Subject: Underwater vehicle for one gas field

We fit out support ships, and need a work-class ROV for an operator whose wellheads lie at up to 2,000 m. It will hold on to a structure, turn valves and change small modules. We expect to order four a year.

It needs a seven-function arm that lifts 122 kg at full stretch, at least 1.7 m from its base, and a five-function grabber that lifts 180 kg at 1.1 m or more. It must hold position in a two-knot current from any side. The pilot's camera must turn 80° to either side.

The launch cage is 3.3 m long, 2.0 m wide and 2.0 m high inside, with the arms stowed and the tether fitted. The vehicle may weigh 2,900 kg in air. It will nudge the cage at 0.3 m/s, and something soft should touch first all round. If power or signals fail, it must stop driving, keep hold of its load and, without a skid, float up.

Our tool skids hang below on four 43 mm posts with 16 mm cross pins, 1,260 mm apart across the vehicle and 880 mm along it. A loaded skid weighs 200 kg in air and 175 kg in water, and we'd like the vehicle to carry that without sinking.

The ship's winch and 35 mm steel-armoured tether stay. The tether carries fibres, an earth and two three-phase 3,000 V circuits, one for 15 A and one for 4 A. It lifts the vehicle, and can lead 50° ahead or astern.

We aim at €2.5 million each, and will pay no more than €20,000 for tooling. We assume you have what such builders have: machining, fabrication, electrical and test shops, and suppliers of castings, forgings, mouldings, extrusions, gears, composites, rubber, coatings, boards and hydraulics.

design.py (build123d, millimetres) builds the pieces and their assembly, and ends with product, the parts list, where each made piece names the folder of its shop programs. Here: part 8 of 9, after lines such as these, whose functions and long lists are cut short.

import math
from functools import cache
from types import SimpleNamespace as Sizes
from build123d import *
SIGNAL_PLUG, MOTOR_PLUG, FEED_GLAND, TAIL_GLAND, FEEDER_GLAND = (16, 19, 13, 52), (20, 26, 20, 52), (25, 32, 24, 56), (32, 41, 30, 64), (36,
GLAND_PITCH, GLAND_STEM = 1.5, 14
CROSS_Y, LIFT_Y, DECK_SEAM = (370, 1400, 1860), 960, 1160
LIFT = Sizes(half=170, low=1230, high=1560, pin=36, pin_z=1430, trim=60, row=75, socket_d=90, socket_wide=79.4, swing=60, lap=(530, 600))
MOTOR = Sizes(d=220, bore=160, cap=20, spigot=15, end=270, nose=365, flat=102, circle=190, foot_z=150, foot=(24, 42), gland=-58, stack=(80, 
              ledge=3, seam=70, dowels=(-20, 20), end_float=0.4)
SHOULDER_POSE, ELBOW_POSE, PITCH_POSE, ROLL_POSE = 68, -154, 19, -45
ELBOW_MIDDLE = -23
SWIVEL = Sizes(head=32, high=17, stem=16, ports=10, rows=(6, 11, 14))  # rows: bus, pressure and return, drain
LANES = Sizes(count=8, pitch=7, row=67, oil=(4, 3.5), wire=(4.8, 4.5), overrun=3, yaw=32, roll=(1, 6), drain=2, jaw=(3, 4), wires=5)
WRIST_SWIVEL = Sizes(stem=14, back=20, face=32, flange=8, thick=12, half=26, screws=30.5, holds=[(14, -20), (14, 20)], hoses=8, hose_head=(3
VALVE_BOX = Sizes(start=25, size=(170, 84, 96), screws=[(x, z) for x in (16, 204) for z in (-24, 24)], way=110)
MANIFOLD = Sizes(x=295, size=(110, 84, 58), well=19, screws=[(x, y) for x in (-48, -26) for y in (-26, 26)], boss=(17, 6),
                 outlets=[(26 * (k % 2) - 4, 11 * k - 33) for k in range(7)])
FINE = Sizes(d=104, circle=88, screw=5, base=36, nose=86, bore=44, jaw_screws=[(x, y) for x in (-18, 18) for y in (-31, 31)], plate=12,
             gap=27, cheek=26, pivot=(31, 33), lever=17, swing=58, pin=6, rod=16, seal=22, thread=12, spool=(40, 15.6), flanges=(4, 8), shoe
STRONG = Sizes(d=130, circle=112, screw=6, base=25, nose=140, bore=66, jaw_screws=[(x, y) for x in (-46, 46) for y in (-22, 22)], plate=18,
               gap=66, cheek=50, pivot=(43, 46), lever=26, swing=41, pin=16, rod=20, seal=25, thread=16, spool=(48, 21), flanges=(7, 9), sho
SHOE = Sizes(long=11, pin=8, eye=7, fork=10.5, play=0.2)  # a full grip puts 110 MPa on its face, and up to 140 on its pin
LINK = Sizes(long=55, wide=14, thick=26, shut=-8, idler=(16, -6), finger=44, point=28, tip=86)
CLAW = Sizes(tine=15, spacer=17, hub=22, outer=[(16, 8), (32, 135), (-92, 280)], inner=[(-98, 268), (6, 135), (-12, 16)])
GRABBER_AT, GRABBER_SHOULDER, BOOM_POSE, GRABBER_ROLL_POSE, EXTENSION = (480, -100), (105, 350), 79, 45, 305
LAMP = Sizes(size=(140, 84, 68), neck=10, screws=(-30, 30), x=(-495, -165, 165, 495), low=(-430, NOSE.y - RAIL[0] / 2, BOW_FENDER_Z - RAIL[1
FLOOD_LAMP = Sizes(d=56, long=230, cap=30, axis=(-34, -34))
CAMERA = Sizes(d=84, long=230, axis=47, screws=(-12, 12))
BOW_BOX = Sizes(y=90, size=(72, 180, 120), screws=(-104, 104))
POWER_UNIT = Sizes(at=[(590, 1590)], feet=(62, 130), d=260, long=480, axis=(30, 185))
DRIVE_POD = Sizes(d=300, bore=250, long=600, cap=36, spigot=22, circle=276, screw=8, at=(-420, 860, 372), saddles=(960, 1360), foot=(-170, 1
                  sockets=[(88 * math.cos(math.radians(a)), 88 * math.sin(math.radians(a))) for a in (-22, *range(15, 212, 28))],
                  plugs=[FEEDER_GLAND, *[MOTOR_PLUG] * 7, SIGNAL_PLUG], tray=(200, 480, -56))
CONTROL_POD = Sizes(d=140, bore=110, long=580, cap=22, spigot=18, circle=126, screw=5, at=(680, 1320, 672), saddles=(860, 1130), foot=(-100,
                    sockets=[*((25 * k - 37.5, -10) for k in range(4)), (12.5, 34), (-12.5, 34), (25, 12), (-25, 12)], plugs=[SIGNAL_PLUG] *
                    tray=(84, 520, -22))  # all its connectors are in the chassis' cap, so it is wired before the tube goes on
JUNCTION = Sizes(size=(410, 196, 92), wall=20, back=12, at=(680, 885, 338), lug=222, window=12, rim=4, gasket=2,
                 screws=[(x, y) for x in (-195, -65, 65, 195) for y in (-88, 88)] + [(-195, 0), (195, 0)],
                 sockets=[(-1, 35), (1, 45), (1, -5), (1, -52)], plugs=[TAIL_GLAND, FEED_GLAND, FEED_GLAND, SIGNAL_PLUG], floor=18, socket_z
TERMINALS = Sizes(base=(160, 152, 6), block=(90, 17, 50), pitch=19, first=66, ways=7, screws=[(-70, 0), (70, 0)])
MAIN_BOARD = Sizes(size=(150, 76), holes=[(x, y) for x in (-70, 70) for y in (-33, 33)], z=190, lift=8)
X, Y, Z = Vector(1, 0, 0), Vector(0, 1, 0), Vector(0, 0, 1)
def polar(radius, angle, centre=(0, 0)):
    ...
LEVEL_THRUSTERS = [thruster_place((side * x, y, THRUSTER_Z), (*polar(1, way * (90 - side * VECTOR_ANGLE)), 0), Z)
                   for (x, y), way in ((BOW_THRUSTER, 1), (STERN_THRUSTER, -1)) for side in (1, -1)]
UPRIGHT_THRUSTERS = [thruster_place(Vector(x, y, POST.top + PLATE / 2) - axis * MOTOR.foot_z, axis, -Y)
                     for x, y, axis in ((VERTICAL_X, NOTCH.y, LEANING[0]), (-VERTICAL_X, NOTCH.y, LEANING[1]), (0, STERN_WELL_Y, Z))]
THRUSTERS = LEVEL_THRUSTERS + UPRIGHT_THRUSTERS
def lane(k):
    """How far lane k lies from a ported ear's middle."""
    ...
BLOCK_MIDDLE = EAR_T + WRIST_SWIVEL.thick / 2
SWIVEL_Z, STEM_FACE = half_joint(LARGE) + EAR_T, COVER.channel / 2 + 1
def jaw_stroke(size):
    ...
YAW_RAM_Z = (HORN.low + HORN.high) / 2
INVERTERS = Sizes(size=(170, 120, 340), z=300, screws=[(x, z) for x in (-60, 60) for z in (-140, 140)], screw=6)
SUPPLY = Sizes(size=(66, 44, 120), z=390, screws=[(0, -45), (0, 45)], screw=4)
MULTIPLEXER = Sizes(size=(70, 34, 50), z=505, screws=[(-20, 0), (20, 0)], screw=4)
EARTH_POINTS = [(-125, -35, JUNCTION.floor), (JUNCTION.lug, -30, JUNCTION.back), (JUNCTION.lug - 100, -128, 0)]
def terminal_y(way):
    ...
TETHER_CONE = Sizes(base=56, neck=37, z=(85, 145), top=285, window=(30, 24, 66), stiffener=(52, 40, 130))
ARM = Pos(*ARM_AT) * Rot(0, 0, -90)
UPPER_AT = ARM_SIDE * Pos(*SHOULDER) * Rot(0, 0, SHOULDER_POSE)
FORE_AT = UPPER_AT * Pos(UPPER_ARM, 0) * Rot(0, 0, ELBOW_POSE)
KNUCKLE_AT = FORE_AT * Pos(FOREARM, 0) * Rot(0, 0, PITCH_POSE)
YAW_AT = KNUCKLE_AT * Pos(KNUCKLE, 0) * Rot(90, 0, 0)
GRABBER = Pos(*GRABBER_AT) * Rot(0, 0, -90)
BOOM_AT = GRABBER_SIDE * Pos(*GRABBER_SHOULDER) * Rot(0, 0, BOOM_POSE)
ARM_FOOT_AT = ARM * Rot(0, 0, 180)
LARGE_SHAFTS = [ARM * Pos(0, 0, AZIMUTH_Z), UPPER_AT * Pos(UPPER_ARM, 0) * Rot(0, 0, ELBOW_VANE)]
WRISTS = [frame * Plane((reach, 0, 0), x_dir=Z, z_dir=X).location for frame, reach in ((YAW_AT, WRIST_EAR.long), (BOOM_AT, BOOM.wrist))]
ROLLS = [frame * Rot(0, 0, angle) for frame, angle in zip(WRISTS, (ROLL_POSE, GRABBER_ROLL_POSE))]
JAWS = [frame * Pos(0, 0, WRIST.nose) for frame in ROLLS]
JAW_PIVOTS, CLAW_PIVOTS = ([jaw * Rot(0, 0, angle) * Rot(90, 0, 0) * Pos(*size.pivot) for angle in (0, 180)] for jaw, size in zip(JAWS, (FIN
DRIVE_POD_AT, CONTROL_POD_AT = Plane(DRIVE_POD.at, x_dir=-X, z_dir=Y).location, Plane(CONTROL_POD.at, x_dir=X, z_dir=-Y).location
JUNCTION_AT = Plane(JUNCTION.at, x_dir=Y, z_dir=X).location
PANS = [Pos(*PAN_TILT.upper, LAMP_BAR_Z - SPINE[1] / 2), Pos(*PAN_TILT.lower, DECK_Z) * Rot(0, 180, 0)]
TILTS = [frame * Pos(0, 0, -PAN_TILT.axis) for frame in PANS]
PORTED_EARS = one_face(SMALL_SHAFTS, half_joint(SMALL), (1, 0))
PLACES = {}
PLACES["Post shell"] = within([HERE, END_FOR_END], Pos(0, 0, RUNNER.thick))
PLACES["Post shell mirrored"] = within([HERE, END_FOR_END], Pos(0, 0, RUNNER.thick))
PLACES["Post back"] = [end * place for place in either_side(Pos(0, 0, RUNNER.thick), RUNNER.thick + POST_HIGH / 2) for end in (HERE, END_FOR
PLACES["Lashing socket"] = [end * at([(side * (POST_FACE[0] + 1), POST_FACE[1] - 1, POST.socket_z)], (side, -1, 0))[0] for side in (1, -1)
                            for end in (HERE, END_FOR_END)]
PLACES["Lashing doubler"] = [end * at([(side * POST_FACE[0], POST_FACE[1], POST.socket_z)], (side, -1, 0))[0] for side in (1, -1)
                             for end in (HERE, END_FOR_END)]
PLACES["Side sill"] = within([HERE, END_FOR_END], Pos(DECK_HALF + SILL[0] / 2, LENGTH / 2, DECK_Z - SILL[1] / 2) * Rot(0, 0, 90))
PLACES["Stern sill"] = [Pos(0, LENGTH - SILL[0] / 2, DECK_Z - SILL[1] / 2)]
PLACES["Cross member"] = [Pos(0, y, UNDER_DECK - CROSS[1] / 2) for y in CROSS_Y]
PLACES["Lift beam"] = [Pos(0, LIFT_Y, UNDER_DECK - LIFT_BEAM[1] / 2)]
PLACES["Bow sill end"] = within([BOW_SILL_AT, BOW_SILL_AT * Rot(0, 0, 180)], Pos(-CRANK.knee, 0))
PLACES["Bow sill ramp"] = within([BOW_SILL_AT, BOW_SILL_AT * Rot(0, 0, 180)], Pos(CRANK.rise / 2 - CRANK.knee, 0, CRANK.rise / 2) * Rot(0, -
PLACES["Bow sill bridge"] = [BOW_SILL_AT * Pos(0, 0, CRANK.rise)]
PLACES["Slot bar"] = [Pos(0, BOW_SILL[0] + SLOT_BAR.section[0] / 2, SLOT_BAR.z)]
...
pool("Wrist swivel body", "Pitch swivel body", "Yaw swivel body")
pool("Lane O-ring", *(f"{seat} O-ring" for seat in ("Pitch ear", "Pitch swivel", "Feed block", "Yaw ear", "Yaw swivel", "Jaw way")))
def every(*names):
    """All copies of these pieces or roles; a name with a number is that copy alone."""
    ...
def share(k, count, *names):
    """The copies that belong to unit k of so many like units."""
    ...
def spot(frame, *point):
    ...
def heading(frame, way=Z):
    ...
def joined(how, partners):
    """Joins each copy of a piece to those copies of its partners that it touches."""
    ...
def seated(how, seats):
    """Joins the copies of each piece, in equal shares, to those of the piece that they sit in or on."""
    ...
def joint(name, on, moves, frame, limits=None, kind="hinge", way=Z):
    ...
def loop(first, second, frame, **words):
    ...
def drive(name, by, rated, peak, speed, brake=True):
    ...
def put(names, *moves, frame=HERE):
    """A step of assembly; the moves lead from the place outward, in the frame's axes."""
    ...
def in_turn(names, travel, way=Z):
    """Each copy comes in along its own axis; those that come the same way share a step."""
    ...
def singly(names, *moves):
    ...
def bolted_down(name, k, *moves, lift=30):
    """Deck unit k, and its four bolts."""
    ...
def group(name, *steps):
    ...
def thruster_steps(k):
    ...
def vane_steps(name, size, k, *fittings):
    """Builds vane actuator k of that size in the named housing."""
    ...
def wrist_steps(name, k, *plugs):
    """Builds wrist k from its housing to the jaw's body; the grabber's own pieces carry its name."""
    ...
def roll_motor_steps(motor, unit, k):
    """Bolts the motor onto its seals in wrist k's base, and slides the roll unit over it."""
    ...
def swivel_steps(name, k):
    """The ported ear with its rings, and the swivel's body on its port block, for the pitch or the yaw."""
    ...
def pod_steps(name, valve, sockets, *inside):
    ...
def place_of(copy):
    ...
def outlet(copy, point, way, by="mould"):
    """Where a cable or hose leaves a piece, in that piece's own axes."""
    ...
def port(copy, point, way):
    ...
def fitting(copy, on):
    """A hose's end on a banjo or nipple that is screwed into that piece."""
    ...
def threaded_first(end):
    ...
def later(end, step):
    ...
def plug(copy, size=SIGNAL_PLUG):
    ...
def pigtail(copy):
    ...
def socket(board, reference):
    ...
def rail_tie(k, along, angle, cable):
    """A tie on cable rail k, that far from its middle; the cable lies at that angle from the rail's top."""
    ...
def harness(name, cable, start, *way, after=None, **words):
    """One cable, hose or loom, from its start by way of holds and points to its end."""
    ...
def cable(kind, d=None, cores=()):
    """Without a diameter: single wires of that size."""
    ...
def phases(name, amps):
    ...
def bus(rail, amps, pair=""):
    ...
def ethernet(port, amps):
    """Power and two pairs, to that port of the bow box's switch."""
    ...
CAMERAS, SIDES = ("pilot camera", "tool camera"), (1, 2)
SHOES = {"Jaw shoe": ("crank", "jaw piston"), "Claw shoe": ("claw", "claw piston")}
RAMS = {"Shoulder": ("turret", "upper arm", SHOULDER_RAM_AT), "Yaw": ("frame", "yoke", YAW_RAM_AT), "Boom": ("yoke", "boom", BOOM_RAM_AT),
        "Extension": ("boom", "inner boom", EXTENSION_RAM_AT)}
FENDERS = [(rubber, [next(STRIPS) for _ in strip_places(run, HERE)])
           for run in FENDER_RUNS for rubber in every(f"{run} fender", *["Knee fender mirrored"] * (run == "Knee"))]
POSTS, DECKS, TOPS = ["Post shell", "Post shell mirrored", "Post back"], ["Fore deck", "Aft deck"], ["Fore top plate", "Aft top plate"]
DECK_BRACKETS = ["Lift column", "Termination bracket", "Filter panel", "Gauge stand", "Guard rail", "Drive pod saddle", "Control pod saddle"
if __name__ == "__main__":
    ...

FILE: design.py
    # Pressed pins also get retaining compound
    joins = joined("weld", {
        "Post back": POSTS[:2], "Lashing socket": POSTS[:2], "Lashing doubler": POSTS[:2],
        "Side sill": ["Post back"], "Stern sill": ["Post back"], "Bow sill end": ["Post back"],
        "Bow sill ramp": ["Bow sill end", "Bow sill bridge"], "Slot bar": ["Bow sill end"], "Cross member": ["Side sill", *DECKS],
        "Lift beam": ["Side sill", *DECKS],
        "Fore deck": ["Side sill", "Bow sill bridge", "Aft deck"], "Aft deck": ["Side sill"], "Arm pad": ["Bow sill end", "Cross member", "Post back"],
        "Sill gusset": ["Side sill", "Post back"], "Skid socket": DECKS, **{name: DECKS for name in DECK_BRACKETS}, "Guard rail": ["Side sill"],
        "Cable rail-1": ["Lift column", "Cable rail"], "Cable rail-2": ["Lift column", "Cable rail"], "Cable rail-5": ["Spine"],
        **{name: POSTS for name in TOPS},
        "Fore top plate-1": ["Aft top plate", "Lift column"], "Lift cheek": ["Lift column", "Spine"], "Pedestal": [*TOPS, "Pedestal foot"], "Thruster bracket": TOPS,
        "Bow beam": TOPS, "Spine prop": ["Bow beam", "Spine"], "Side rib": [*TOPS, "Thruster bracket", "Bow beam"],
        "Stern rib": [*TOPS, "Thruster bracket", "Lift column"], "Bracket gusset": [*TOPS, "Thruster bracket"],
        "Bow rib": [*TOPS, "Bow beam", "Side rib"], "Quarter rib": [*TOPS, "Stern rail", "Side rail"],
        "Brow stay": [*TOPS, "Bow beam", "Side rib", "Bow rail"], "Bow stay": ["Bow beam", "Bow rail"], "Brow knee": ["Brow stay", "Lamp bar", "Temple rail"],
        "Lamp bar": ["Spine", "Brow rail"], "Temple rail": ["Brow rail"], **{f"{run} rail": TOPS for run in ("Cheek", "Flare", "Side", "Quarter", "Stern")},
        **{name: ["Cheek rail", "Bow rail"] for name in ("Knee rail", "Knee rail mirrored")},
        "Turret cheek": ["Turret top"], "Grabber foot": ["Grabber horn", "Anchor post"], "Yoke cheek": ["Yoke plate"],
        "Inner boom": ["Grabber wrist base", "Ram lug"],
        "Ram lug": ["Grabber wrist base"], "Drive pod tray": ["Drive pod cap"], "Control pod tray": ["Control pod cap"],
        "Drive pod bridge": ["Drive pod tray"], "Control pod bridge": ["Control pod tray"],
        "Claw spacer-1": ["Claw-1", "Claw-2"], "Claw spacer-2": ["Claw-2"], "Claw spacer-3": ["Claw-3", "Claw-4"], "Claw spacer-4": ["Claw-4"],
    }) + joined("press", {"Wrist bearing inner ring-2": ["Spindle"], "Wrist bearing inner ring-4": ["Grabber spindle"],
                          "Claw shoe pin": ["Claw", "Claw spacer"]}) + seated("press", {
        "Shaft bearing inner ring": ["Propeller shaft"], "Shaft seal": ["Motor nose"], "Motor dowel": ["Motor housing"], "Strut dowel": ["Duct strut"],
        "Wrist sea seal": ["Wrist housing", "Grabber wrist housing"],
        "Rod seal": ["Jaw body"], "Grabber rod seal": ["Grabber jaw body"],
        **{f"{size} {part}": [f"{size} {seat}"] for size in ("Large", "Small") for part, seat in
           (("dam dowel", "dam"), ("vane bush", "vane cap"), ("sea seal", "vane cap"))},
        "Shoulder bush": ["Upper arm starboard plate", "Upper arm port plate"], "Kingpin bush": ["Grabber horn"], "Boom bush": ["Yoke cheek"],
        "Yoke cheek": ["Yoke pin"], "Guide liner": ["Boom guide"],
        "Riser dowel": ["Arm foot"], "Ear dowel": ["Yaw housing", "Wrist base"], "Coupling dowel": ["Spindle", "Grabber spindle"],
        "Large resolver rotor": ["Turret top", "Upper arm port plate"], "Small resolver rotor": ["Ported ear-1", "Wrist ear-2"],
        "Turret dowel": ["Turret cheek"], "Forearm dowel": ["Elbow housing", "Pitch housing"], "Jaw shoe pin": ["Jaw crank"],
        "Yaw oil plug": ["Yaw housing"], "Wrist oil plug": ["Wrist housing"], "Wrist end plug": ["Wrist housing"],
        **{f"Spindle {name} plug": ["Spindle", "Grabber spindle"] for name in ("oil", "tail")},
        "Turret cheek": ["Turret pin"], "Jaw pivot pin": ["Jaw body"], "Finger pin": ["Finger"], "Claw pin": ["Grabber jaw body"],
    }) + seated("press", {"Turret cheek": ["Shoulder pin"]}) + seated("snap", {"Rotor circlip": ["Propeller shaft"]}) + seated("glue", {
        "Stator": ["Motor housing"], **{f"{name} panel": ["Panel foam"] for name in ("Side", "Flare", "Cheek")}, "Gauge dial": ["Gauge"],
        "Fender tip": ["Temple fender"], "Board potting": ["Forearm manifold"],
        "Tether cone": ["Tether socket"], "Bend stiffener": ["Tether cone"], "Swivel body": ["Large vane shaft"],
        "Shoulder resolver rotor": ["Shoulder pin"], "Shoulder resolver stator": ["Shoulder cap-1"],
        "Large resolver stator": ["Large vane cap-1", "Large vane cap-4"], "Small resolver stator": ["Small vane cap-2", "Small vane cap-4"],
    })

    joints = [
        *(joint(f"thruster {k + 1}", "frame", f"propeller {k + 1}", frame) for k, frame in enumerate(THRUSTERS)),
        joint("pump", "frame", "pump shaft", PLACES["Pump rotor"][0]),
        {**joint("tether", "frame", "tether socket", PLACES["Tether socket"][0], [-LIFT.swing, LIFT.swing], way=X), "slack": True},  # it follows the tether
        joint("azimuth", "frame", "turret", LARGE_SHAFTS[0], [-120, 120]),
        joint("shoulder", "turret", "upper arm", UPPER_AT, [-38 - SHOULDER_POSE, 82 - SHOULDER_POSE]),
        joint("elbow", "upper arm", "forearm", FORE_AT, [ELBOW_MIDDLE - ELBOW_POSE + end for end in (-135, 135)]),
        {**joint("wrist pitch", "forearm", "knuckle", KNUCKLE_AT, [-90 - PITCH_POSE, 90 - PITCH_POSE]), "after": {"elbow": 65}},
        joint("wrist yaw", "knuckle", "wrist", YAW_AT, [-90, 90]),
        joint("wrist roll", "wrist", "hand", ROLLS[0]),
        joint("jaw", "hand", "jaw piston", JAWS[0], [0, round(jaw_stroke(FINE), 2)], "slide"),
        *(joint(f"crank {k}", "hand", f"crank {k}", frame) for k, frame in zip(SIDES, JAW_PIVOTS)),
        *(joint(f"idler {k}", "hand", f"idler {k}", frame) for k, frame in zip(SIDES, PLACES["Jaw idler"])),
        *(joint(f"finger {k}", f"crank {k}", f"finger {k}", frame) for k, frame in zip(SIDES, PLACES["Finger"])),
        joint("grabber yaw", "frame", "yoke", GRABBER * Pos(0, 0, YAW_RAM_Z), [-52.5, 52.5]),
        joint("grabber shoulder", "yoke", "boom", BOOM_AT, [-23 - BOOM_POSE, 82 - BOOM_POSE]),
        {**joint("grabber extension", "boom", "inner boom", WRISTS[1], [0, EXTENSION], "slide"), "after": {"grabber shoulder": -60}},
        joint("grabber roll", "inner boom", "grabber hand", ROLLS[1]),
        {**joint("grabber jaw", "grabber hand", "claw piston", JAWS[1], [0, round(jaw_stroke(STRONG), 2)], "slide"), "after": {"grabber shoulder": -30}},
        *(joint(f"claw {k}", "grabber hand", f"claw {k}", frame) for k, frame in zip(SIDES, CLAW_PIVOTS)),
        *(joint(f"{link} shoe {k}", f"{link} {k}", f"{link} shoe {k}", frame) for name, (link, _) in SHOES.items() for k, frame in zip(SIDES, PLACES[name])),
        *(joint(f"{ram.lower()} cylinder swing", base, f"{ram.lower()} barrel", ends[0]) for ram, (base, _, ends) in RAMS.items()),
        *(joint(f"{ram.lower()} cylinder", f"{ram.lower()} barrel", f"{ram.lower()} rod", ends[1], None, "slide", X) for ram, (_, _, ends) in RAMS.items()),
        *(joint(f"{name} pan", "frame", f"{name} head", frame, [-90, 90]) for name, frame in zip(CAMERAS, PANS)),
        *(joint(f"{name} tilt", f"{name} head", name, frame, [-45, 45], way=X) for name, frame in zip(CAMERAS, TILTS)),
    ]

    loops = [
        *(loop(f"{ram.lower()} rod", link, ends[1]) for ram, (_, link, ends) in RAMS.items()),
        *(loop(f"finger {k}", f"idler {k}", frame * Pos(*LINK.idler)) for k, frame in zip(SIDES, PLACES["Finger"])),
        *(loop(piston, f"{link} shoe {k}", frame * Pos(end * SHOE.long / 2, 0), type="slot", along=heading(frame, X))
          for name, (link, piston) in SHOES.items() for k, frame in zip(SIDES, PLACES[name]) for end in (-1, 1)),
    ]

    # Oil drives work at 207 bar. Port reliefs are set to 140 bar for the claws' grip, and to 70 bar for the grabber's yaw and for opening either jaw.
    drives = [
        *(drive(f"thruster {k}", [f"Stator-{k}", f"Rotor-{k}"], 80, 120, 9000, False) for k in range(1, 8)),
        drive("pump", ["Pump motor", "Pump motor rotor"], 96, 200, 9000, False),
        drive("azimuth", ["Large dam-1", "Large vane shaft-1"], 1450, 1520, 40),
        drive("shoulder", ["Shoulder cylinder barrel", "Shoulder cylinder rod"], 3000, 5200, 30),  # 40 kN on a lever of 130 with the arm level, 51 fully raised
        drive("elbow", ["Large dam-2", "Large vane shaft-2"], 1450, 1520, 50),
        drive("wrist pitch", ["Small dam-1", "Small vane shaft-1"], 715, 760, 80),
        drive("wrist yaw", ["Small dam-2", "Small vane shaft-2"], 715, 760, 80),
        drive("wrist roll", ["Roll motor-1", "Roll motor shaft-1"], 170, 190, 210),
        drive("jaw", ["Spindle", "Piston"], 25000, 27000, 10),
        drive("grabber yaw", ["Yaw cylinder barrel", "Yaw cylinder rod"], 420, 1050, 25),
        drive("grabber shoulder", ["Boom cylinder barrel", "Boom cylinder rod"], 2700, 3000, 25),
        drive("grabber extension", ["Extension cylinder barrel", "Extension cylinder rod"], 10000, 16000, 100),
        drive("grabber roll", ["Grabber roll motor", "Grabber roll motor shaft"], 170, 190, 210),
        drive("grabber jaw", ["Grabber spindle", "Grabber piston"], 40000, 43500, 10),
        *(drive(f"{name} pan", [f"Pan case-{k}", f"Pan head-{k}"], 14, 20, 30) for k, name in enumerate(CAMERAS, 1)),
        *(drive(f"{name} tilt", [f"Pan head-{k}", f"Tilt shaft-{k}"], 14, 20, 30) for k, name in enumerate(CAMERAS, 1)),
    ]

    frame_steps = [
        put("Side sill-1"), put(["Cross member", "Lift beam"], 200 * Z), put("Side sill-2", -100 * X), put("Post back", 200 * Z), put(POSTS[:2], 1200 * Z),
        *in_turn(["Lashing socket", "Lashing doubler"], 150), put(["Stern sill"], 200 * Y),
        *(put(name, -200 * Y) for name in ("Bow sill end", "Bow sill ramp", "Bow sill bridge")),
        put("Slot bar", 1300 * Z), put("Arm pad", 1300 * Z), *(put(name, 1300 * Z) for name in DECKS), put("Skid socket", -200 * Z),
        put("Sill gusset", 1300 * Z),
        put(DECK_BRACKETS, 1300 * Z), *singly(every("Cable rail")[:4], 700 * Z), *(put(name, 200 * Z) for name in TOPS), put(every("Pedestal")[:2], -400 * Y),
        put(every("Pedestal")[2:], 400 * Y), put("Pedestal foot", -100 * Z),
        *in_turn("Thruster bracket", 300), put("Bow beam", 200 * Z), put(["Side rib", "Stern rib"], 200 * Z), put("Bracket gusset", -100 * Z),
        put(["Bow rib", "Quarter rib"], 200 * Z), put(["Brow stay", "Bow stay"], 200 * Z),
        put("Lift cheek", 200 * Z), put("Spine", 200 * Z), put("Spine prop", 300 * Z), put("Lamp bar", 200 * Z), put("Cable rail-5", -100 * Z),
        *(put(name, 500 * Z) for name in ("Brow rail", "Temple rail", "Stern rail", "Quarter rail", "Side rail", "Flare rail", "Cheek rail")),
        put(["Knee rail", "Knee rail mirrored"], -500 * Y), put("Bow rail", -400 * Y), put("Brow knee", 100 * Z),
        put(["Runner", "Trim lead", "Anode", "Doppler log", "Altimeter"], -200 * Z),
        *in_turn(["Runner sleeve", "Runner screw", "Ingot screw", "Log screw", "Altimeter screw"], 200),
        put("Bow box", 100 * Y, 400 * X), put("Bow box screw", -150 * Z),
        group("termination", put("Tether socket"), put("Tether cone", -340 * Z), put("Bend stiffener", 150 * Z)),
        put("@termination", 250 * Z), *in_turn(["Lift pin", "Lift pin nut"], 200),
    ]

    deck_steps = [
        group("power unit", put(["Pump motor", "Pump motor rotor"]), put(["Pump", "Pump rotor"], 60 * Y), put("Pump screw", 250 * Y),
              put("Pump accumulator", 60 * X)),
        *bolted_down("Valve pack-1", 2, 10 * Z, 720 * Y, 600 * X), *bolted_down("Reservoir-1", 4, 10 * Z, 420 * Y, 800 * X, lift=470),
        *bolted_down("Reservoir-2", 5, 10 * Z, 420 * Y, 1100 * X, lift=470),
        *bolted_down("Transformer", 0, 80 * Z, -800 * X), *bolted_down("@power unit", 1, 80 * Z, -40 * Y, 600 * X),
        *bolted_down("Compensator-2", 8, 20 * Z, 500 * Y),
        *bolted_down("Blue compensator", 6, 260 * Z, 500 * X), *bolted_down("Compensator-1", 7, 10 * Z, -1300 * X),
        *bolted_down("Valve pack-2", 3, 10 * Z, -900 * X),
        put("Oil filter", -900 * Y), put("Filter screw", 40 * Y), put(["Gauge", "Gauge dial"], -950 * Y),
        *pod_steps("Drive pod", "Pod vent valve-1", ["Feeder penetrator", "Drive control connector"],
                   put("Inverter stack", 250 * Z), *in_turn("Inverter stack screw", 120)),
        *pod_steps("Control pod", "Pod vent valve-2", ["Fibre connector-1", "Lamp connector", "Mains connector"],
                   put(["Power supply", "Multiplexer", "Main board standoff"], 120 * Z), put("Main board", 120 * Z),
                   *in_turn(["Power supply screw", "Multiplexer screw", "Main board screw"], 100)),
        put("@drive pod", 170 * Z, -700 * X), put("Drive pod clamp", 170 * Z, -700 * X), *singly("Drive pod clamp screw", 450 * Z),
        put("@control pod", 90 * Z, 400 * X), put("Control pod clamp", 90 * Z, 400 * X), *singly("Control pod clamp screw", 150 * Z),
        group("termination box", put("Termination box"), put("Terminal rail", 120 * X), put("Terminal rail screw", 120 * X),
              *in_turn(["Earth washer-1", "Earth screw-1", "Tail gland", "Feed gland", "Fibre connector-2", "Box bleed screw", "Nipple-10"], 40)),
        put("@termination box", 25 * X, 20 * Y, 250 * X),
        *(put(name, 250 * X) for name in ("Termination box screw", "Termination gasket", "Termination window", "Termination rim",
                                          "Window screw", every("Earth washer")[1:], every("Earth screw")[1:])),
    ]

    float_steps = [
        *(put(name, -260 * Z, side * 950 * X) for name, side in zip(every("Panel foam"), (1, -1))),
        put("End foam-1", -270 * Z, -800 * Y), put("End foam-2", -270 * Z, 300 * Y),
        *(put(name, *drop, 40 * Y, side * 950 * X) for drop, names in (([-130 * Z], ["Keel foam", "Keel foam mirrored"]), ([], every("White foam")))
          for name, side in zip(names, (1, -1))),
        put(every("Foam washer")[20:], -45 * Z), put("Stern foam bolt", -220 * Z),
        *in_turn(["Side panel", "Flare panel", "Cheek panel"], 250),
        *(step for k in range(7) for step in thruster_steps(k)),
        *(put(f"@thruster {k + 1}", -12 * X, 1100 * Z, frame=frame) for k, frame in enumerate(LEVEL_THRUSTERS)), put("Pedestal bolt", 300 * Z),
        *(put(f"@thruster {k + 5}", -12 * X, 600 * Z, frame=frame) for k, frame in enumerate(UPRIGHT_THRUSTERS)),
        *singly(every("Bracket bolt")[:8:2], -40 * Y), *singly(every("Bracket bolt")[8::2], -40 * Y, -520 * Z, -950 * X),
        *(put(f"Bracket bolt-{k}", -45 * Y, -85 * (Y + side * X), 400 * Z) for k, side in ((2, 1), (4, 0), (6, 0), (8, -1), (10, 0), (12, 0))),
        put(["Chin foam", "Chin foam mirrored", "Fender foam", "Fender foam mirrored"], 450 * Z),
        put(["Bow top foam", "Bow top foam mirrored", "Aft top foam", "Aft top foam mirrored"], 350 * Z),
        put(["Short tie rod", "Long tie rod"], 900 * Z), *(put(every(name)[:10], 120 * Z) for name in ("Foam washer", "Tie nut")),
        *(put(f"{name}-{k}", *moves) for name, drop in (("Foam washer", 40), ("Tie nut", 32))
          for k, moves in enumerate([[-55 * Z]] * 2 + [[-55 * Z, -side * 300 * X] for side in (1, -1)] + [[-drop * Z]] * 6, 11)),
        *(step for k, (rubber, strips) in enumerate(FENDERS, 1)
          for step in (group(f"fender {k}", put(rubber), *in_turn(strips, 1500, X)), put(f"@fender {k}", -400 * Y, frame=place_of(rubber)))),
        *in_turn(["Fender screw", "Lashing plug"], 120),
        *(put(copy, 30 * X, 120 * Z * side, frame=place_of(copy)) for copy, side in zip(every("Fender tip"), (1, -1))),
    ]

    sensor_steps = [
        put(["Lamp", "Lamp lens"], -200 * Y), put("Lamp screw", 120 * Z), put("Flood lamp", -20 * Z, -400 * Y), put("Flood lamp screw", -80 * Z),
        put("Sonar", 60 * Z), put("Sonar screw", 120 * Z), put("Depth probe", -20 * Z, -600 * Y),
        *(group(name, put(share(k, 2, "Pan case", "Pan head", "Tilt shaft")), put(f"@{name} yoke", -100 * Z, frame=PANS[k]),
                *in_turn(share(k, 2, "Camera yoke screw"), 30))
          if whole else group(f"{name} yoke", put(name.capitalize()), put(f"Camera yoke-{k + 1}", 30 * Z, frame=PANS[k]),
                              *in_turn(share(k, 2, "Camera screw"), 90))
          for k, name in enumerate(CAMERAS) for whole in (False, True)),
        put("@pilot camera", -25 * Z, -600 * Y), put("@tool camera", 15 * Z, -900 * Y),
        *(put(copy, -40 * Z, 50 * X, -600 * Y) for copy in share(0, 2, "Pan screw")), *(step for copy in share(1, 2, "Pan screw") for step in in_turn(copy, 20)),
    ]

    arm_steps = [
        *vane_steps("azimuth", "Large", 0), *vane_steps("elbow", "Large", 1), *vane_steps("pitch", "Small", 0),
        *vane_steps("yaw", "Small", 1, "Yaw oil plug", *share(0, 2, "Ear dowel")), *wrist_steps("roll unit", 0, "Wrist oil plug", "Wrist end plug"),
        *(group(f"crank {k}", put(f"Jaw crank-{k}"), *in_turn(f"Jaw shoe-{k}", 30, -X), *in_turn(f"Jaw shoe pin-{k}", 40)) for k in SIDES),
        *(step for k, name in enumerate(("Pitch", "Yaw")) for step in swivel_steps(name, k)),
        group("yaw feed", put("Yaw feed block"), *in_turn("Feed block O-ring", 10), *in_turn("Yaw swivel stem", 20, -X), *in_turn(share(2, 3, "Swivel flange screw"), 30)),
        group("hand", put("Wrist base"), *in_turn(["Jaw way O-ring", *share(1, 2, "Ear dowel")], 20), *roll_motor_steps("Roll motor", "roll unit", 0),
              *in_turn("Wrist screw", 50), *(put(f"@crank {k}", 80 * X, frame=frame) for k, frame in zip(SIDES, JAW_PIVOTS)),
              *in_turn("Jaw idler", 80, X), *in_turn("Jaw pivot pin", 90),
              *(put(copy, 60 * Z, frame=JAWS[0]) for copy in every("Finger")), *in_turn("Finger pin", 90)),
        group("valve block", put("Forearm manifold"), *in_turn(["Arm board standoff", "Arm board", "Arm board screw"], 30)),
        *(group(f"transfer tube {k + 1}", put(tube), *in_turn(share(k, 4, "Tube O-ring"), 15)) for k, tube in enumerate(every("Elbow tube", "Pitch tube"))),
        group("forearm", put("Forearm"), put("@valve block", -7 * Z, 260 * X, frame=FORE_AT), *in_turn(["Manifold screw", "Outlet banjo"], 30),
              *(put(f"@transfer tube {k}", way * 190 * X, frame=FORE_AT) for k, way in enumerate((-1, -1, 1, 1), 1)), put("@elbow", -60 * X, frame=FORE_AT),
              put("@pitch", 60 * X, frame=FORE_AT), *in_turn(["Forearm dowel", "Forearm screw"], 30),
              *(step for k, (name, link, travel) in enumerate((("pitch", "@yaw", 120), ("yaw", "@hand", 60))) for step in (
                  *in_turn(f"Wrist ear-{k + 1}", 40), put(link, -13 * Z, travel * X, frame=PLACES["Wrist ear"][k]), put(f"@{name} ear", 40 * Z, frame=PORTED_EARS[k]),
                  *in_turn(share(k, 2, "Ear screw"), 40), put(f"@{name} swivel", 130 * Z, frame=PORTED_EARS[k]), *in_turn(share(k, 2, "Port block screw"), 30))),
              put("@yaw feed", -130 * Z, frame=YAW_AT), *in_turn("Feed block screw", 50), *in_turn("Pitch swivel stem", 130, -Z),
              *in_turn(["Pitch cover", "Pitch cover screw"], 40)),
        group("turret", put("Turret top"), put("Turret cheek", 60 * X, frame=ARM),
              put(["Shoulder cylinder barrel", "Shoulder cylinder rod"], 150 * X, frame=ARM),
              *in_turn(["Turret pin", "Shoulder pin"], 160)),
        *(group(f"{side} plate", put(f"Upper arm {side} plate"), *in_turn(f"Shoulder bush-{k}", 30)) for k, side in enumerate(("starboard", "port"), 1)),
        group("arm", put("@azimuth"), put("@turret", 150 * Z), put("Turret bottom", -30 * Z), put(["Turret dowel", "Turret screw"], -40 * Z),
              put("Swivel body-1", 170 * Z), put("Swivel stem-1", -100 * Z), put("@port plate", 60 * X),
              put(["Back web", "Belly web"], -200 * X), put("@forearm", -200 * X), put("@starboard plate", -60 * X), *in_turn("Web screw", 40),
              put("Upper arm pin", 180 * X),
              put("Upper arm nut", -40 * X), put(["Shoulder resolver rotor", "Shoulder resolver stator"], -30 * X),
              *in_turn(["Shoulder cap", "Shoulder cap screw"], 40),
              put("Swivel body-2", -170 * X), put("Swivel stem-2", 100 * X), *in_turn("Valve box", 100, Y), *in_turn("Valve box screw", 120),
              {**put("Board potting"), "in_place": "poured"},
              *in_turn(["Forearm hatch", "Hatch screw", "Elbow cover", "Elbow cover screw", "Upper arm cover", "Upper arm cover screw"], 50)),
        group("arm foot", put("Arm foot"), put(["Riser insert", "Riser dowel"], 30 * Z)), put("@arm foot", 100 * Z, -950 * Y), put("Arm foot bolt", 50 * Z),
        put("@arm", 20 * Z, -800 * Y), *singly("Riser bolt", 90 * Z, 60 * Y, -500 * X), *singly(["Nipple-8", "Nipple-9"], 20 * Y, 60 * (Y + Z), -500 * X),
    ]

    grabber_steps = [
        *wrist_steps("grabber roll unit", 1),
        *(group(f"claw {k}", put(f"Claw-{2 * k - 1}"), *(put(copy, 30 * Z, frame=frame)
                for copy in (f"Claw spacer-{2 * k - 1}", f"Claw-{2 * k}", f"Claw spacer-{2 * k}")),
                *in_turn(f"Claw shoe-{k}", 30, -X), *in_turn(f"Claw shoe pin-{k}", 60))
          for k, frame in zip(SIDES, CLAW_PIVOTS)),
        group("inner boom", put("Grabber wrist base"), *in_turn(["Inner boom"], 30, -X), *in_turn("Ram lug", 80, Y),
              *roll_motor_steps("Grabber roll motor", "grabber roll unit", 1),
              *in_turn("Grabber wrist screw", 50), *(put(f"@claw {k}", 220 * X, frame=frame) for k, frame in zip(SIDES, CLAW_PIVOTS)),
              *in_turn("Claw pin", 140),
              put(["Extension cylinder barrel", "Extension cylinder rod"], 120 * Y, frame=BOOM_AT),
              *in_turn(["Extension rod pin", "Extension rod pin nut"], 120)),
        *(group(name.lower(), put(name), *in_turn(f"Boom guide-{k + 1}", 30, -Z), *in_turn(share(k, 2, "Guide screw"), 60),
                *in_turn(f"Guide liner-{k + 1}", 40, -Z))
          for k, name in enumerate(("Boom plate", "Boom plate mirrored"))),
        group("yoke", put("Yoke plate-1"), put("Yoke cheek", 60 * Z), put("Yoke plate-2", -200 * X, frame=GRABBER), *in_turn("Boom bush", 90),
              put(["Boom cylinder barrel", "Boom cylinder rod"], 150 * X, frame=GRABBER), *in_turn("Yoke pin", 160)),
        group("grabber base", put("Grabber foot"), put(["Grabber horn", "Anchor post"], 30 * Z), *in_turn("Kingpin bush", 140)),
        group("boom", put("@yoke"), put("@boom plate", -60 * X), put(["Boom web", "Boom tie"], 250 * X),
              put("@inner boom", 40 * Vector(heading(BOOM_AT, X)), 250 * X), put("@boom plate mirrored", 150 * X),
              *in_turn("Boom screw", 90), *in_turn([f"{pin} pin{nut}" for nut in ("", " nut") for pin in ("Boom pivot", "Boom rod", "Extension base")], 220)),
        put("@grabber base", 15 * Z, -950 * Y), put("Grabber foot bolt", 50 * Z), put(["Yaw cylinder barrel", "Yaw cylinder rod"], -600 * Y),
        put("Anchor pin", 150 * Z),
        put("@boom", -600 * Y), put(["Kingpin", "Tiller pin"], 160 * Z), put(["Kingpin nut", "Tiller pin nut"], -40 * Z),
        *(step for copy in every("Banjo", "Hose clamp", "Hose clamp screw") for step in in_turn(copy, 45)),
    ]

    tools = [{"on": "Jaw body-1", "at": spot(JAWS[0], 0, 0, FINE.pivot[1] + LINK.tip - 20), "payload_kg": 122},
             {"on": "Grabber jaw body-1", "at": spot(JAWS[1], 0, 0, STRONG.pivot[1] + CLAW.inner[1][1]), "payload_kg": 180}]

    # Supply rails
    #   3000 V three-phase, 15 A: the ship's contactor and 20 A fuses > tether > termination box > transformer
    #   3000 V three-phase, 4 A: the ship's pump starter, with its overload relay > three tether cores of its own > termination box > pump motor
    #   600 V three-phase, 75 A: transformer's 80 A fuses > inverter stack > one cable to each of the seven thrusters (14 A, 25 A peak; the stack limits their sum)
    #   230 V, 3 A: transformer's 4 A fuse > power supply in the control pod
    #   24 V, 13 A: power supply > bow box > a fused dimmer for each of the five lamps, which the pilot sets over Ethernet
    #   24 V, 5 A: power supply > main board > J2 multiplexer > bow box > cameras, pan and tilt units, sonar and probe, each on a port of its switch
    #     J3 inverter control, J4 grabber's valve pack, J5 arm's valve pack > valve box > slip ring > arm board (valves, resolvers), J6 Doppler log
    #   Oil, 207 bar, 38 L/min: reservoir > pump > filters > valve packs > arms, and back to the reservoirs
    #   The ship watches the tether's insulation. Its earth core goes on to every unit above 24 V, and by a strap from the termination box to the frame.
    # Stop: the button on the ship opens the tether's contactors. If telemetry fails, the main board drops +24V_ARMED: the inverters halt and the lock valves shut.
    EARTH = [("PE", "green-yellow", 0)]
    HV, PUMP_FEED = (cable("4x6 PUR cable 3.6 kV, black", 18, cores) for cores in (phases("HV", 15) + EARTH, EARTH + phases("PUMP", 4)))
    TETHER = cable("7x6 steel-wire tether with fibres, yellow", 35, HV.cores + PUMP_FEED.cores[1:])
    TAIL, FEEDER = cable("7x6 PUR cable 3.6 kV, yellow", 22, TETHER.cores), cable("4x35 PUR cable, black", 27.5, phases("AC600", 75) + EARTH)
    MAINS = cable("3x1 PUR cable, black", 8, [("L", "brown", 3), ("N", "blue", 3)] + EARTH)
    MOTOR_CABLES = [cable("4x2.5 screened PUR cable, yellow", 16, phases(f"M{k}", 14) + EARTH) for k in range(1, 8)]
    LAMP_TRUNK = cable("2x2.5 PUR cable, black", 9, bus("+24V", 13)[:2])
    LAMP_LEADS = [cable("2x0.75 PUR cable, black", 6, bus(f"LAMP{k}", 2.5)[:2]) for k in range(1, 6)]
    DRIVES, VALVES, ARM_BUS, SENSORS = (cable("4x0.5 screened robot cable, black", 7, bus(f"+24V_{name}", 1.2))
                                        for name in ("DRIVES", "VALVES", "ARM", "SENSORS"))
    VIDEO, SONAR, PILOT_DRIVE, PILOT_VIDEO, PROBE, TOOL_DRIVE, TOOL_VIDEO = (ethernet(port, 2 if port == 0 else 0.5) for port in range(7))
    RESOLVER = cable("AWG30 PTFE", None, [("EXCITE", "red", 0.02), ("MID", "black", 0.02), ("SIN", "yellow", 0.01), ("COS", "blue", 0.01)])
    # The arm's common lines are DN 5: 3.6 L/min for the elbow loses 6 bar in them. Those to single actuators are DN 3
    MAIN_HOSE, LINK_HOSE, ARM_HOSE, HOSE = (cable("hydraulic hose, black", d) for d in (19, 12, 9.5, 6))
    DRAIN_HOSE = cable("PU hose 8x6, black", 8)  # the roll motor's 0.3 L/min of leakage raises about 1 bar from the wrist to the reservoir

    def resolver(k):
        return cable(RESOLVER.kind, None, [(net + str(k) * (net in ("SIN", "COS")), *rest) for net, *rest in RESOLVER.cores])

    def pod_plug(k):
        return plug(f"Control pod connector-{k}")

    THRUSTER_SOCKETS = (6, 5, 7, 2, 1, 3, 4)
    THRUSTER_WAYS = [
        [(-200, 620, 560), rail_tie(1, -490, 90, MOTOR_CABLES[0]), (90, 200, 700), (150, 20, 740)],
        [(-250, 620, 600), rail_tie(2, -490, -90, MOTOR_CABLES[0]), (-90, 200, 700), (-150, 20, 740)],
        [(-300, 620, 420), (-120, 560, 600), (60, 640, 690), rail_tie(1, -80, 90, MOTOR_CABLES[0]), rail_tie(1, 460, 90, MOTOR_CABLES[0]), (190, 1700, 690),
         (110, 2080, 720)],
        [(-420, 600, 520), (-150, 580, 660), rail_tie(2, -80, -90, MOTOR_CABLES[0]), rail_tie(2, 460, -90, MOTOR_CABLES[0]), (-190, 1700, 690),
         (-110, 2080, 720)],
        [(-500, 620, 480), (-400, 640, 700), rail_tie(3, -200, 90, MOTOR_CABLES[0]), rail_tie(3, 400, 90, MOTOR_CABLES[0]), (600, 600, 760), (700, 560, 850)],
        [(-560, 620, 560), (-700, 560, 820)],
        [(-350, 640, 540), (-130, 640, 650), rail_tie(2, -50, -160, MOTOR_CABLES[0]), rail_tie(2, 490, -160, MOTOR_CABLES[0]), (-20, 1620, 760)],
    ]

    power = [
        # The fibres run on inside the tail
        harness("Tether", TETHER, outlet("Tether cone", (0, 0, TETHER_CONE.top), Z), {"by": "open", "at": [0, LIFT_Y + 60, 1945], "out": [0, -0.48, -0.877]}),
        harness("Tether tail", TAIL, outlet("Tether cone", (0, -8, TETHER_CONE.z[0]), -Y - Z), (0, 875, 1460), (0, 785, 1480),
                (0, 755, 1600), (0, 815, 1735), (20, 900, 1775), {"tie": "Bend stiffener-1", "at": [32, LIFT_Y, 1690], "along": [0, 0, 1]},
                (88, 920, 1550), (88, 850, 1350), (60, 820, 1200), (110, 770, 780), rail_tie(3, 300, 180, TAIL), (560, 600, 620), (735, 490, 500),
                threaded_first({**plug("Tail gland", TAIL_GLAND), "on": "Termination box-1", "drawn": "Tail gland-1"})),
        harness("Transformer feed", HV, plug("Feed gland-1", FEED_GLAND), (640, 1270, 400), (430, 1330, 300), (200, 1410, 260), (-170, 1480, 300),
                outlet("Transformer", (200, -120, 160), X)),
        harness("Pump feed", PUMP_FEED, plug("Feed gland-2", FEED_GLAND), outlet("Pump motor", (100, -POWER_UNIT.long / 2, 160), -Y)),
        harness("Inverter feed", FEEDER, outlet("Transformer", (-170, -220, 260), -Y), (-640, 1300, 440), (-670, 800, 360), (-580, 620, 330),
                plug("Feeder penetrator", FEEDER_GLAND)),
        harness("Pod feed", MAINS, outlet("Transformer", (160, -220, 280), -Y), (-260, 1440, 640), rail_tie(4, -110, -30, MAINS),
                rail_tie(4, 200, -30, MAINS), (400, 1460, 775), (600, 1490, 740), plug("Mains connector")),
        harness("Fibre", cable("fibre in oil-filled tube, black", 6), plug("Fibre connector-2"), (780, 1230, 340), (780, 1330, 600), (750, 1480, 690),
                plug("Fibre connector-1")),
        *(harness(f"Thruster {k + 1}", MOTOR_CABLES[k], plug(f"Drive pod connector-{THRUSTER_SOCKETS[k]}", MOTOR_PLUG), *THRUSTER_WAYS[k],
                  plug(f"Motor connector-{k + 1}", MOTOR_PLUG)) for k in range(7)),
        *(harness(f"Stator {k + 1} leads", cable("2.5 mm2 silicone", None, MOTOR_CABLES[k].cores),
                  outlet(f"Stator-{k + 1}", (0, 64, MOTOR.stack[0] - 20), (-1, -0.3, -0.7), "lead"),
                  spot(frame, -38, 42, 48), spot(frame, MOTOR.gland, 8, 44), outlet(f"Motor connector-{k + 1}", (0, 0, -GLAND_STEM), -Z, "solder"),
                  after=f"Stator-{k + 1}") for k, frame in enumerate(THRUSTERS)),
    ]

    # The feeder's earth core is bonded to its penetrator's shell, and so to the cap, the tray and the stack
    POD_LOOMS = [("Feeder penetrator", cable("35 mm2 silicone", None, FEEDER.cores[:3])),
                 *((f"Drive pod connector-{k}", cable("2.5 mm2 silicone", None, MOTOR_CABLES[THRUSTER_SOCKETS.index(k)].cores)) for k in range(1, 8)),
                 ("Drive control connector", cable("AWG22", None, DRIVES.cores))]
    SUPPLY_ENDS, MULTIPLEXER_ENDS = ([unit.z + side * unit.size[2] / 2 for side in (-1, 1)] for unit in (SUPPLY, MULTIPLEXER))

    def taped(x, lift):
        """A loom's hold on top of the power supply."""
        top = CONTROL_POD.tray[2] + SUPPLY.size[1]
        return {"by": "tape", "on": "Power supply-1", "at": spot(CONTROL_POD_AT, x, top + lift, SUPPLY_ENDS[0] + 15), "along": heading(CONTROL_POD_AT)}

    pods = [
        *(harness(f"Inverter loom {k}", wires, pigtail(copy), outlet("Inverter stack", (0.8 * x, 0.6 * y, INVERTERS.z - INVERTERS.size[2] / 2), -Z, "screw"),
                  after="Inverter stack") for k, ((copy, wires), (x, y)) in enumerate(zip(POD_LOOMS, DRIVE_POD.sockets), 1)),
        *(harness(f"Port {k} loom", cable("AWG22", None, line.cores), pigtail(f"Control pod connector-{k}"), socket("Main", f"J{k + 2}"),
                  after="Main board screw") for k, line in enumerate((DRIVES, VALVES, ARM_BUS, SENSORS), 1)),
        harness("Board supply", cable("AWG18", None, bus("+24V", 5)[:2]), outlet("Power supply", (6, 14, SUPPLY_ENDS[0]), -Z, "screw"), socket("Main", "J1"),
                after="Main board screw"),
        harness("Uplink", cable("AWG22", None, bus("+24V_MUX", 2, "UP_")), socket("Main", "J2"), spot(CONTROL_POD_AT, -4, 30, SUPPLY.z),
                outlet("Multiplexer", (-4, 12, MULTIPLEXER.z - 10), Y, "screw"), after="Main board screw", cover="sleeve"),
        *(harness(f"{name} loom", cable(size, None, line.cores), pigtail(f"{name} connector"), spot(CONTROL_POD_AT, side * 30, 24, MAIN_BOARD.z),
                  outlet("Power supply", (side * 24, 14, SUPPLY_ENDS[0]), -Z, "screw"), after="Main board screw", cover="sleeve")
          for name, size, line, side in (("Mains", "AWG18", MAINS, -1), ("Lamp", "AWG14 silicone", LAMP_TRUNK, 1))),
        harness("Video loom", cable("AWG24", None, VIDEO.cores), pigtail("Control pod connector-5"), taped(14, 3),
                {**outlet("Multiplexer", (14, 12, MULTIPLEXER.z), Y - Z, "screw"), "pitch": 3.5, "row": heading(CONTROL_POD_AT, X)},
                after="Main board screw", cover="twisted"),
        harness("Fibre patch", cable("fibre", 0.9), pigtail("Fibre connector-1"), taped(-22, 0.6),
                outlet("Multiplexer", (-25, 12, MULTIPLEXER_ENDS[1] - 6), Y - 3 * Z, "weld"), after="Main board screw"),
    ]

    def terminals(side, way, z):
        """A row of wires on one side of the terminal block, whose middle is at that way."""
        return {**outlet("Terminal rail", (side * TERMINALS.block[0] / 2, terminal_y(way), z), side * X, "screw"), "pitch": TERMINALS.pitch,
                "row": heading(JUNCTION_AT, -Y)}

    def earth_lug(k, way):
        return {"on": f"Earth screw-{k}", "by": "ring M6", "at": spot(JUNCTION_AT, *EARTH_POINTS[k - 1]), "out": heading(JUNCTION_AT, way),
                "row": heading(place_of(f"Earth screw-{k}"))}

    termination = [
        *(harness(f"{name} loom", cable("6 mm2 silicone", None, line.cores), pigtail(gland), terminals(*place), after="Nipple-10")
          for name, line, gland, place in (("Tail", TAIL, "Tail gland", (-1, 3, 34)), ("Transformer", HV, "Feed gland-1", (1, 1.5, 40)),
                                           ("Pump", PUMP_FEED, "Feed gland-2", (1, 4.5, 22)))),
        harness("Box earth", cable("6 mm2 silicone", None, EARTH), terminals(-1, 3, 18), earth_lug(1, Y), after="Nipple-10"),
        harness("Frame earth", cable("6 mm2 silicone", None, EARTH), earth_lug(2, -Y), spot(JUNCTION_AT, JUNCTION.lug - 4, -100, 28), earth_lug(3, X),
                after="Earth screw-3"),
        *(harness(f"Fibre splice {k}", cable("fibre", 0.9), start, {**terminals(side, TERMINALS.ways, 46), "by": "weld"}, after="Nipple-10")
          for k, side, start in ((1, -1, outlet("Tail gland", (13, 0, -GLAND_STEM), -Z, "lead")), (2, 1, pigtail("Fibre connector-2")))),
    ]

    def bow_gland(x, row):
        return outlet("Bow box", (x, -BOW_BOX.size[1] / 2, -22 - 22 * row), -Y)

    signals = [
        harness("Drive control", DRIVES, pod_plug(1), (590, 1470, 700), rail_tie(4, 450, 180, DRIVES), (120, 1380, 715), rail_tie(1, 300, 180, DRIVES),
                rail_tie(1, -40, 180, DRIVES),
                (-200, 790, 600), (-300, 660, 360), plug("Drive control connector")),
        harness("Grabber valves", VALVES, pod_plug(2), (560, 1480, 660), (440, 1350, 560), outlet("Valve pack-1", (0, 150, 300), Y)),
        harness("Arm valves", ARM_BUS, pod_plug(3), (620, 1480, 730), rail_tie(4, 480, -90, ARM_BUS), rail_tie(4, 120, -90, ARM_BUS), (-140, 1330, 750),
                (-180, 900, 640),
                outlet("Valve pack-2", (0, 150, 300), Y)),
        harness("Doppler log", SENSORS, pod_plug(4), (560, 1580, 600), (150, 1640, 330), (120, 1590, 150), outlet("Doppler log", (-88, 0, -60), -X)),
        harness("Altimeter", ARM_BUS, outlet("Valve pack-2", (-40, -150, 70), -Y, "screw"), (-135, 240, 190), (-70, 180, 115),
                outlet("Altimeter", (0, 38, -26), Y)),
        *(harness(name, line, plug(copy), (620, 1500, 715), rail_tie(4, along, angle, line), (100 + 50 * side, 1350, 775),
                  rail_tie(rail, 250, 0, line), rail_tie(rail, -20, 0, line), (side * 40, 780, 850), (side * 18, 780, 1250), (side * 18, 500, 1400),
                  outlet("Bow box", (side * 18, BOW_BOX.size[1] / 2, -90), Y))
          for name, line, copy, along, angle, rail, side in (("Lamp trunk", LAMP_TRUNK, "Lamp connector", 400, 0, 2, -1),
                                                             ("Video trunk", VIDEO, "Control pod connector-5", 360, 120, 1, 1))),
        *(harness(f"Lamp {k}", lead, bow_gland(side * 24, int(abs(x) < 300)), (side * 75, -200, 1480),
                  *([rail_tie(5, side * 150, -90, lead), rail_tie(5, side * 300, -90, lead),
                     outlet(f"Lamp-{k}", (-side * LAMP.size[0] / 2, 40, -44), -side * X)]
                    if abs(x) > 300 else [outlet(f"Lamp-{k}", (-side * 45, 68, -44), Y)]))
          for k, (x, lead) in enumerate(zip(LAMP.x, LAMP_LEADS), 1) for side in [math.copysign(1, x)]),
        harness("Flood lamp", LAMP_LEADS[4], bow_gland(-24, 2), (-92, -150, 1470), (-96, -300, 1475), rail_tie(5, -180, 180, LAMP_LEADS[4]), (-240, -360, 1380),
                outlet("Flood lamp", (FLOOD_LAMP.long / 2, *FLOOD_LAMP.axis), X)),
        harness("Sonar", SONAR, bow_gland(24, 2), (65, -100, 1500), (40, -190, 1585), outlet("Sonar", (*polar(44, 55), 24), (*polar(1, 55), 0))),
        harness("Pilot camera drive", PILOT_DRIVE, bow_gland(0, 1), outlet("Pan case-1", (0, 31, -36), Y)),
        harness("Pilot camera", PILOT_VIDEO, bow_gland(0, 4), (0, -45, 1350), outlet("Pilot camera", (0, 0, -CAMERA.long / 2), -Z)),
        harness("Depth probe", PROBE, outlet("Bow box", (-24, -75, -BOW_BOX.size[2]), -Z), (-30, -5, 1280), (-40, -30, 1220), (-70, -75, 1190),
                outlet("Depth probe", (*polar(28, -20), -50), (*polar(1, -20), 0))),
        harness("Tool camera drive", TOOL_DRIVE, outlet("Bow box", (-18, BOW_BOX.size[1] / 2, -50), Y), (-10, 700, 1400), (-10, 800, 900),
                rail_tie(2, -350, 90, VIDEO), (-20, 400, 450),
                outlet("Pan case-2", (0, 31, -36), Y)),
        harness("Tool camera", TOOL_VIDEO, outlet("Bow box", (18, BOW_BOX.size[1] / 2, -50), Y), (10, 700, 1400), (10, 800, 900), rail_tie(1, -400, -90, VIDEO),
                rail_tie(1, -535, 180, VIDEO),
                (20, 170, 620), outlet("Tool camera", (0, 4 - CAMERA.d / 2, -70), -Y)),
    ]

    MOTOR_OIL_WAYS = [  # compensator, place along its top, and the way from the motor
        (1, -80, [(140, 10, 730), rail_tie(1, -515, 135, HOSE), (80, 520, 600)]),
        (1, -105, [(-140, 10, 730), rail_tie(2, -515, -135, HOSE), (0, 520, 600)]),
        (2, 20, [(120, 2130, 720), (130, 1950, 540)]),
        (2, -80, [(-120, 2130, 720), (20, 1950, 540)]),
        (1, 40, [(690, 540, 840), rail_tie(3, 530, 135, HOSE), (300, 610, 620)]),
        (1, -130, [(-690, 540, 840), rail_tie(3, -500, 135, HOSE), rail_tie(3, -260, 180, HOSE), (-40, 620, 570)]),
        (2, -30, [(50, 1700, 760), (90, 1850, 540)]),
    ]
    oil = [
        *(harness(f"Motor oil {k}", HOSE, fitting(f"Nipple-{k}", f"Motor back cap-{k}"), *way, port(f"Compensator-{number}", (x, 0, 235), Z))
          for k, (number, x, way) in enumerate(MOTOR_OIL_WAYS, 1)),
        harness("Suction", cable("suction hose, black", 32), port("Reservoir-1", (*polar(122, 60), 60), (*polar(1, 60), 0)), (390, 1600, 250),
                (380, 1850, 300), port("Pump", (-85, 380, 150), -X)),
        harness("Pressure", MAIN_HOSE, port("Pump", (-85, 320, 250), -X), (400, 1780, 480), (400, 1300, 520), (300, 900, 560), (200, 500, 640), (60, 330, 600),
                port("Oil filter-1", (-125, -50, 0), -X)),
        harness("Filter link", LINK_HOSE, port("Oil filter-1", (120, -70, 0), X), (500, 250, 500), port("Oil filter-2", (120, -70, 0), X)),
        harness("Filtered oil", MAIN_HOSE, port("Oil filter-2", (-125, -50, 0), -X), (60, 330, 360), port("Valve pack-2", (45, -150, 130), -Y)),
        harness("Pressure link", MAIN_HOSE, port("Valve pack-2", (40, 150, 170), Y), (100, 860, 355), (270, 1000, 355), (400, 1150, 355),
                port("Valve pack-1", (30, 150, 170), Y)),
        harness("Grabber return", MAIN_HOSE, port("Valve pack-1", (30, 150, 70), Y), port("Reservoir-1", (122, 0, 70), X)),
        harness("Arm return", MAIN_HOSE, port("Valve pack-2", (0, 150, 70), Y), port("Reservoir-2", (0, -122, 70), -Y)),
        harness("Reservoir link", MAIN_HOSE, port("Reservoir-1", (0, 122, 170), Y), (75, 1560, 370), port("Reservoir-2", (0, 122, 170), Y)),
        harness("Gauge line", cable("hydraulic hose, red", 10), port("Gauge", (-50, 0, 20), -X), (-400, 300, 370), (-450, 290, 430), (-390, 300, 490),
                (-340, 370, 420),
                port("Valve pack-2", (-45, -150, 130), -Y)),
        harness("Termination oil", cable("hose, blue", 10), port("Blue compensator", (60, 90, 145), Y), (660, 640, 290),
                fitting("Nipple-10", "Termination box")),
        harness("Valve pack oil", cable("hose, black", 10), port("Compensator-1", (150, 0, 145), X), (400, 640, 330),
                port("Valve pack-1", (-30, -150, 130), -Y)),
        harness("Transformer oil", cable("hose, black", 10), port("Compensator-2", (-150, 0, 145), -X), port("Transformer", (200, 120, 160), X)),
        harness("Pump motor oil", cable("hose, black", 10), port("Compensator-2", (150, 0, 145), X), (380, 1790, 380), port("Pump motor", (-94, 60, 185), -X)),
        harness("Arm pack oil", cable("hose, black", 10), port("Compensator-1", (-60, -90, 145), -Y), (20, 390, 420), port("Valve pack-2", (45, -150, 240), -Y)),
        harness("Bow box oil", HOSE, port("Compensator-1", (-30, 0, 235), Z), rail_tie(1, -160, -135, HOSE), (0, 760, 900), (0, 750, 1250), (0, 500, 1380),
                port("Bow box", (0, BOW_BOX.size[1] / 2, -108), Y)),
    ]

    def box_port(x, z, by="fitting"):
        """In the valve box's boss, inside the upper arm."""
        return outlet("Valve box", (VALVE_BOX.way + math.sqrt(28 ** 2 - z ** 2), x, z), X, by)

    def manifold_port(side, y, z, by="fitting"):
        return outlet("Forearm manifold", (side * MANIFOLD.size[0] / 2, y, z), side * X, by)

    def wire_way(k, side):
        """From the ported ear's inner face along the wires' lane to the swivel's slip ring, that far to one side of the lane's middle."""
        y = lane(LANES.wires) + side
        return [spot(PORTED_EARS[k], LANES.row, y, 0), spot(PORTED_EARS[k], LANES.row, y, BLOCK_MIDDLE),
                threaded_first(outlet(f"{('Pitch', 'Yaw')[k]} swivel body", (WRIST_SWIVEL.face, y, BLOCK_MIDDLE), X, "solder"))]

    ARM_WIRES = cable("AWG24 PTFE", None, ARM_BUS.cores)
    WRIST_LINES = [("jaw 1", "housing"), ("roll 1", "base"), ("drain", "housing"), ("roll 2", "base"), ("jaw 2", "housing")]

    BUS_ROW, OIL_ROW, DRAIN_ROW = SWIVEL.rows
    FEED_LINES = [("pressure", ARM_HOSE, "fitting", -SWIVEL.ports, OIL_ROW), ("return", ARM_HOSE, "fitting", SWIVEL.ports, OIL_ROW), ("bus", ARM_BUS, "mould", 0, BUS_ROW)]
    ARM_LINES = [*FEED_LINES[:2], ("bus", ARM_WIRES, "lead", 0, BUS_ROW)]
    FOOT_DRAIN, FOOT_LIES = ("drain", cable("PU hose 6x4, black", 6), "fitting"), (-12, 12, 3.5, -3.5)  # four lines lie abreast in the foot's channel
    arm = [
        *(harness(f"Arm {name} line", line, outlet("Swivel stem-1", (STEM_FACE, lie, -SWIVEL_Z - DRAIN_ROW), X, by), spot(ARM_FOOT_AT, 180, lie, 133),
                  spot(ARM_FOOT_AT, 260, 1.6 * lie, 180), (-400 - 2 * lie, 325 + 2 * lie, 255 + lie),
                  later(outlet("Valve pack-2", (-3 * lie - 20, -150, 100), -Y, by), "Riser bolt"), after="Swivel stem-1")
          for (name, line, by, *_), lie in zip([*FEED_LINES, FOOT_DRAIN], FOOT_LIES)),
        *(harness(f"Turret {name} line", line, outlet("Swivel body-1", (0, y, SWIVEL_Z + SWIVEL.high), Z, by), spot(ARM, -70, 2 * y, 420),
                  outlet("Valve box", (VALVE_BOX.start + 12, VALVE_BOX.size[1] - 13, -2.4 * y), Y - X, by), after="Valve box")
                  for name, line, by, y, row in FEED_LINES),
